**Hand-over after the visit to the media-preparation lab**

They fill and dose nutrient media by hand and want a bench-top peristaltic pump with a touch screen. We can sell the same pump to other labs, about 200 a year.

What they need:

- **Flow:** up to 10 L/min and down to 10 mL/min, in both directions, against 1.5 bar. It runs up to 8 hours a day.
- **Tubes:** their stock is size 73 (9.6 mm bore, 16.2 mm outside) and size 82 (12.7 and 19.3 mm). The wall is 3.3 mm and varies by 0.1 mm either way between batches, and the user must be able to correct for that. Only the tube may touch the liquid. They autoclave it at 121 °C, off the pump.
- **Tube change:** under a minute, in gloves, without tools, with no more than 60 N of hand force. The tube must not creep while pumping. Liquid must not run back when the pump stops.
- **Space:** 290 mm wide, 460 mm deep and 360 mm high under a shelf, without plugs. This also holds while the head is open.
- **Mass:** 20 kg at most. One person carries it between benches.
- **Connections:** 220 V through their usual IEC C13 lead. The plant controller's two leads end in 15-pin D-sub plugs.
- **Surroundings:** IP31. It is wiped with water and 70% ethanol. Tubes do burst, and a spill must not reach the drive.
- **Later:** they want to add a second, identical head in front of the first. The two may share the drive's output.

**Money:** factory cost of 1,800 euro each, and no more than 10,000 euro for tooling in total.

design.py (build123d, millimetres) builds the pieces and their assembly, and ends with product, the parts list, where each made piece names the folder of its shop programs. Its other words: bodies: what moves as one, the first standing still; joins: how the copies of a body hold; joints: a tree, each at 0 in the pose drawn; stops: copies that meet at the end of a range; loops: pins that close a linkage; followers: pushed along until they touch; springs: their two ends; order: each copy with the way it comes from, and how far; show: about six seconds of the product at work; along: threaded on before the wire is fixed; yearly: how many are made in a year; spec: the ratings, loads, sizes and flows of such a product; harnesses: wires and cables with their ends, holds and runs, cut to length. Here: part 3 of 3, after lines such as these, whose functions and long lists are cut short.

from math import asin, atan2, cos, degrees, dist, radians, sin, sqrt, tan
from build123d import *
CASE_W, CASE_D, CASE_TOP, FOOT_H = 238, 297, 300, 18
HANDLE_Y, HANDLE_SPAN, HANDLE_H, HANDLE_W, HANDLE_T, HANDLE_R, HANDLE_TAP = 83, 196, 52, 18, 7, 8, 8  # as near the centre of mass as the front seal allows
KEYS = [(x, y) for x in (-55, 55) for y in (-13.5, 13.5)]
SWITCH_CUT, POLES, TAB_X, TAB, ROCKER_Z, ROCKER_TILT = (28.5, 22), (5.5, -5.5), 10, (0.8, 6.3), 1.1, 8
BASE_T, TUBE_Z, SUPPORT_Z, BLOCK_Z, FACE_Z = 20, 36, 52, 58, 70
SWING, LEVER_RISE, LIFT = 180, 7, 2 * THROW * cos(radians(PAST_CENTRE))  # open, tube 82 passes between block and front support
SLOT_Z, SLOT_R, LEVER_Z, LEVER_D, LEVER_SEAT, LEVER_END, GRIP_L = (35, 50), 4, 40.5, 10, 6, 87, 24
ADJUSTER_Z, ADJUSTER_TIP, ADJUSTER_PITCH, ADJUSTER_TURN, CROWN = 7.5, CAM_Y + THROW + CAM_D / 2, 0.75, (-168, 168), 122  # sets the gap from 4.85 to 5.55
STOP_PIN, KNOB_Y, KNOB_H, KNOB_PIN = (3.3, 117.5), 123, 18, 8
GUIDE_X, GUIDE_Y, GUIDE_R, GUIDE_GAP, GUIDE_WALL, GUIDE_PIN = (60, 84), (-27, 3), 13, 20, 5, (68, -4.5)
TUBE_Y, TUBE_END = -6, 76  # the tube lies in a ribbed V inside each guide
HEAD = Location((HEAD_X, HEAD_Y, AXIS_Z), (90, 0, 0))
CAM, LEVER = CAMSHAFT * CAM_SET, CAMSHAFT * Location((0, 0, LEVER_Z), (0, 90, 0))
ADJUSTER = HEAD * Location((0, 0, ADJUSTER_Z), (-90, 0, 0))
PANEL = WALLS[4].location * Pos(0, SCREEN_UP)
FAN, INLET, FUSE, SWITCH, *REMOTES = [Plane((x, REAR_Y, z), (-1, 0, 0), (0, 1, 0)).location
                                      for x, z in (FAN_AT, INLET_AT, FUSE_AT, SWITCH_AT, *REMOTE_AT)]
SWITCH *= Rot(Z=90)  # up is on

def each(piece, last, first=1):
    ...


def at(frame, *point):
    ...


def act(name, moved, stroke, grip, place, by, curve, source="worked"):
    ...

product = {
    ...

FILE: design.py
    "spec": {
        "size": [410, CASE_W, CASE_TOP + HANDLE_H], "grams": 18000, "volts": 220, "watts": 400, "rpm": 600, "ip": 31,
        "wetted": ["Tube-1"], "meets": ["water", "ethanol", "autoclave"], "range_c": [0, 121],  # only the tube is autoclaved
        "flows": [{"of": "water", "bar": 1.5, "in": at(HEAD, 2 - TUBE_END, TUBE_Y, TUBE_Z), "out": at(HEAD, TUBE_END - 2, TUBE_Y, TUBE_Z)}],
        "work": [{"drive": "lever", "by": "hand", "out": "block", "travel": LIFT, "newtons": 400}],  # reached only as the tube shuts
        "loads": [{"joint": "rotor", "newton_metres": 4}, {"joint": "lever", "newtons": 80}],
        "acts": [
            {"act": "plug in the mains lead", "mate": "IEC C13 plug", "at": at(INLET, 0, 0, 3), "hold": "Chassis-1",
             "by": ["friction of the plug's contacts"], "curve": [[0, 0], [5, 25], [16, 30]], "source": "worked"},
            act("rocker switch on", "rocker", (0, 2 * ROCKER_TILT), "Rocker-1", at(SWITCH, 10, 0, 5),
                [*each("Rocker spring", 2), *[[f"Rocker plunger-{k}", f"Contact blade-{k}"] for k in (1, 2)]],
                [[0, 5.6], [4, 3], [ROCKER_TILT, 0.5], [12, -1.6], [15.5, -3.5], [2 * ROCKER_TILT, 5]]),
            act("open the head", "lever", (0, SWING), "Grip-1", at(LEVER, 0, 0, LEVER_END + 15), [*each("Clamp spring", 2), "Friction ring-1", "back pressure of the flattened tube"],
                [[0, 39], [3, 36], [15, 16], [30, 0], [60, -3], [90, 5], [SWING, 3.5]]),
            {"act": "lay in the tube", "mate": "silicone hose 12.7 x 19.3", "at": at(HEAD, GUIDE_X[1], TUBE_Y, TUBE_Z), "hold": "Chassis-1",
             "by": ["stiffness of the tube"], "curve": [[0, 0], [30, 2], [60, 4]], "source": "worked"},
            act("shut the head", "lever", (SWING, 0), "Grip-1", at(LEVER, 0, 0, LEVER_END + 15), [*each("Clamp spring", 2), "Friction ring-1", "back pressure of the flattened tube"],
                [[SWING, 3.5], [90, 2], [60, 19], [30, 25], [12, 45], [3, 36], [0, 32]]),
            act("set the squeeze", "adjuster", ADJUSTER_TURN[::-1], "Knob-1", at(ADJUSTER, 0, 0, KNOB_Y + 12), ["Friction plug-1", "back pressure of the flattened tube"],
                [[ADJUSTER_TURN[1], 230], [0, 280], [ADJUSTER_TURN[0], 330]]),
            {"act": "touch the screen", "mate": "fingertip", "at": at(PANEL, 0, 0), "hold": "Chassis-1",
             "by": ["touch film"], "curve": [[0, 0], [0.1, 0.8]], "source": "worked"},
            act("key press", "key 3", (0, 0.3), "Key button-3", at(PANEL, *KEYS[2]), ["Key switch-3", "Key overlay-1"], [[0, 1.6], [0.2, 5.2], [0.25, 4.3], [0.3, 6]]),
            {"act": "lift", "grip": "Handle-1", "at": [0, HANDLE_Y, CASE_TOP + HANDLE_H - HANDLE_T / 2], "by": ["weight"],
             "curve": [[0, 0], [2, 177], [100, 177]], "source": "worked"}]},  # both hands share it
    "show": [{"move": {"lever": SWING}, "seconds": 1.3}, {"move": {"lever": 0}, "seconds": 1.3}, {"move": {"rocker": 2 * ROCKER_TILT}, "seconds": 0.2},
             {"light": True, "seconds": 0.3}, {"move": {"key 3": 0.3}, "seconds": 0.15}, {"move": {"key 3": 0}, "seconds": 0.15},
             {"move": {"rotor": -720, "fan": 2160, **{f"roller {k}": 2520 for k in (1, 2, 3)}}, "seconds": 3, "steady": True}],
}
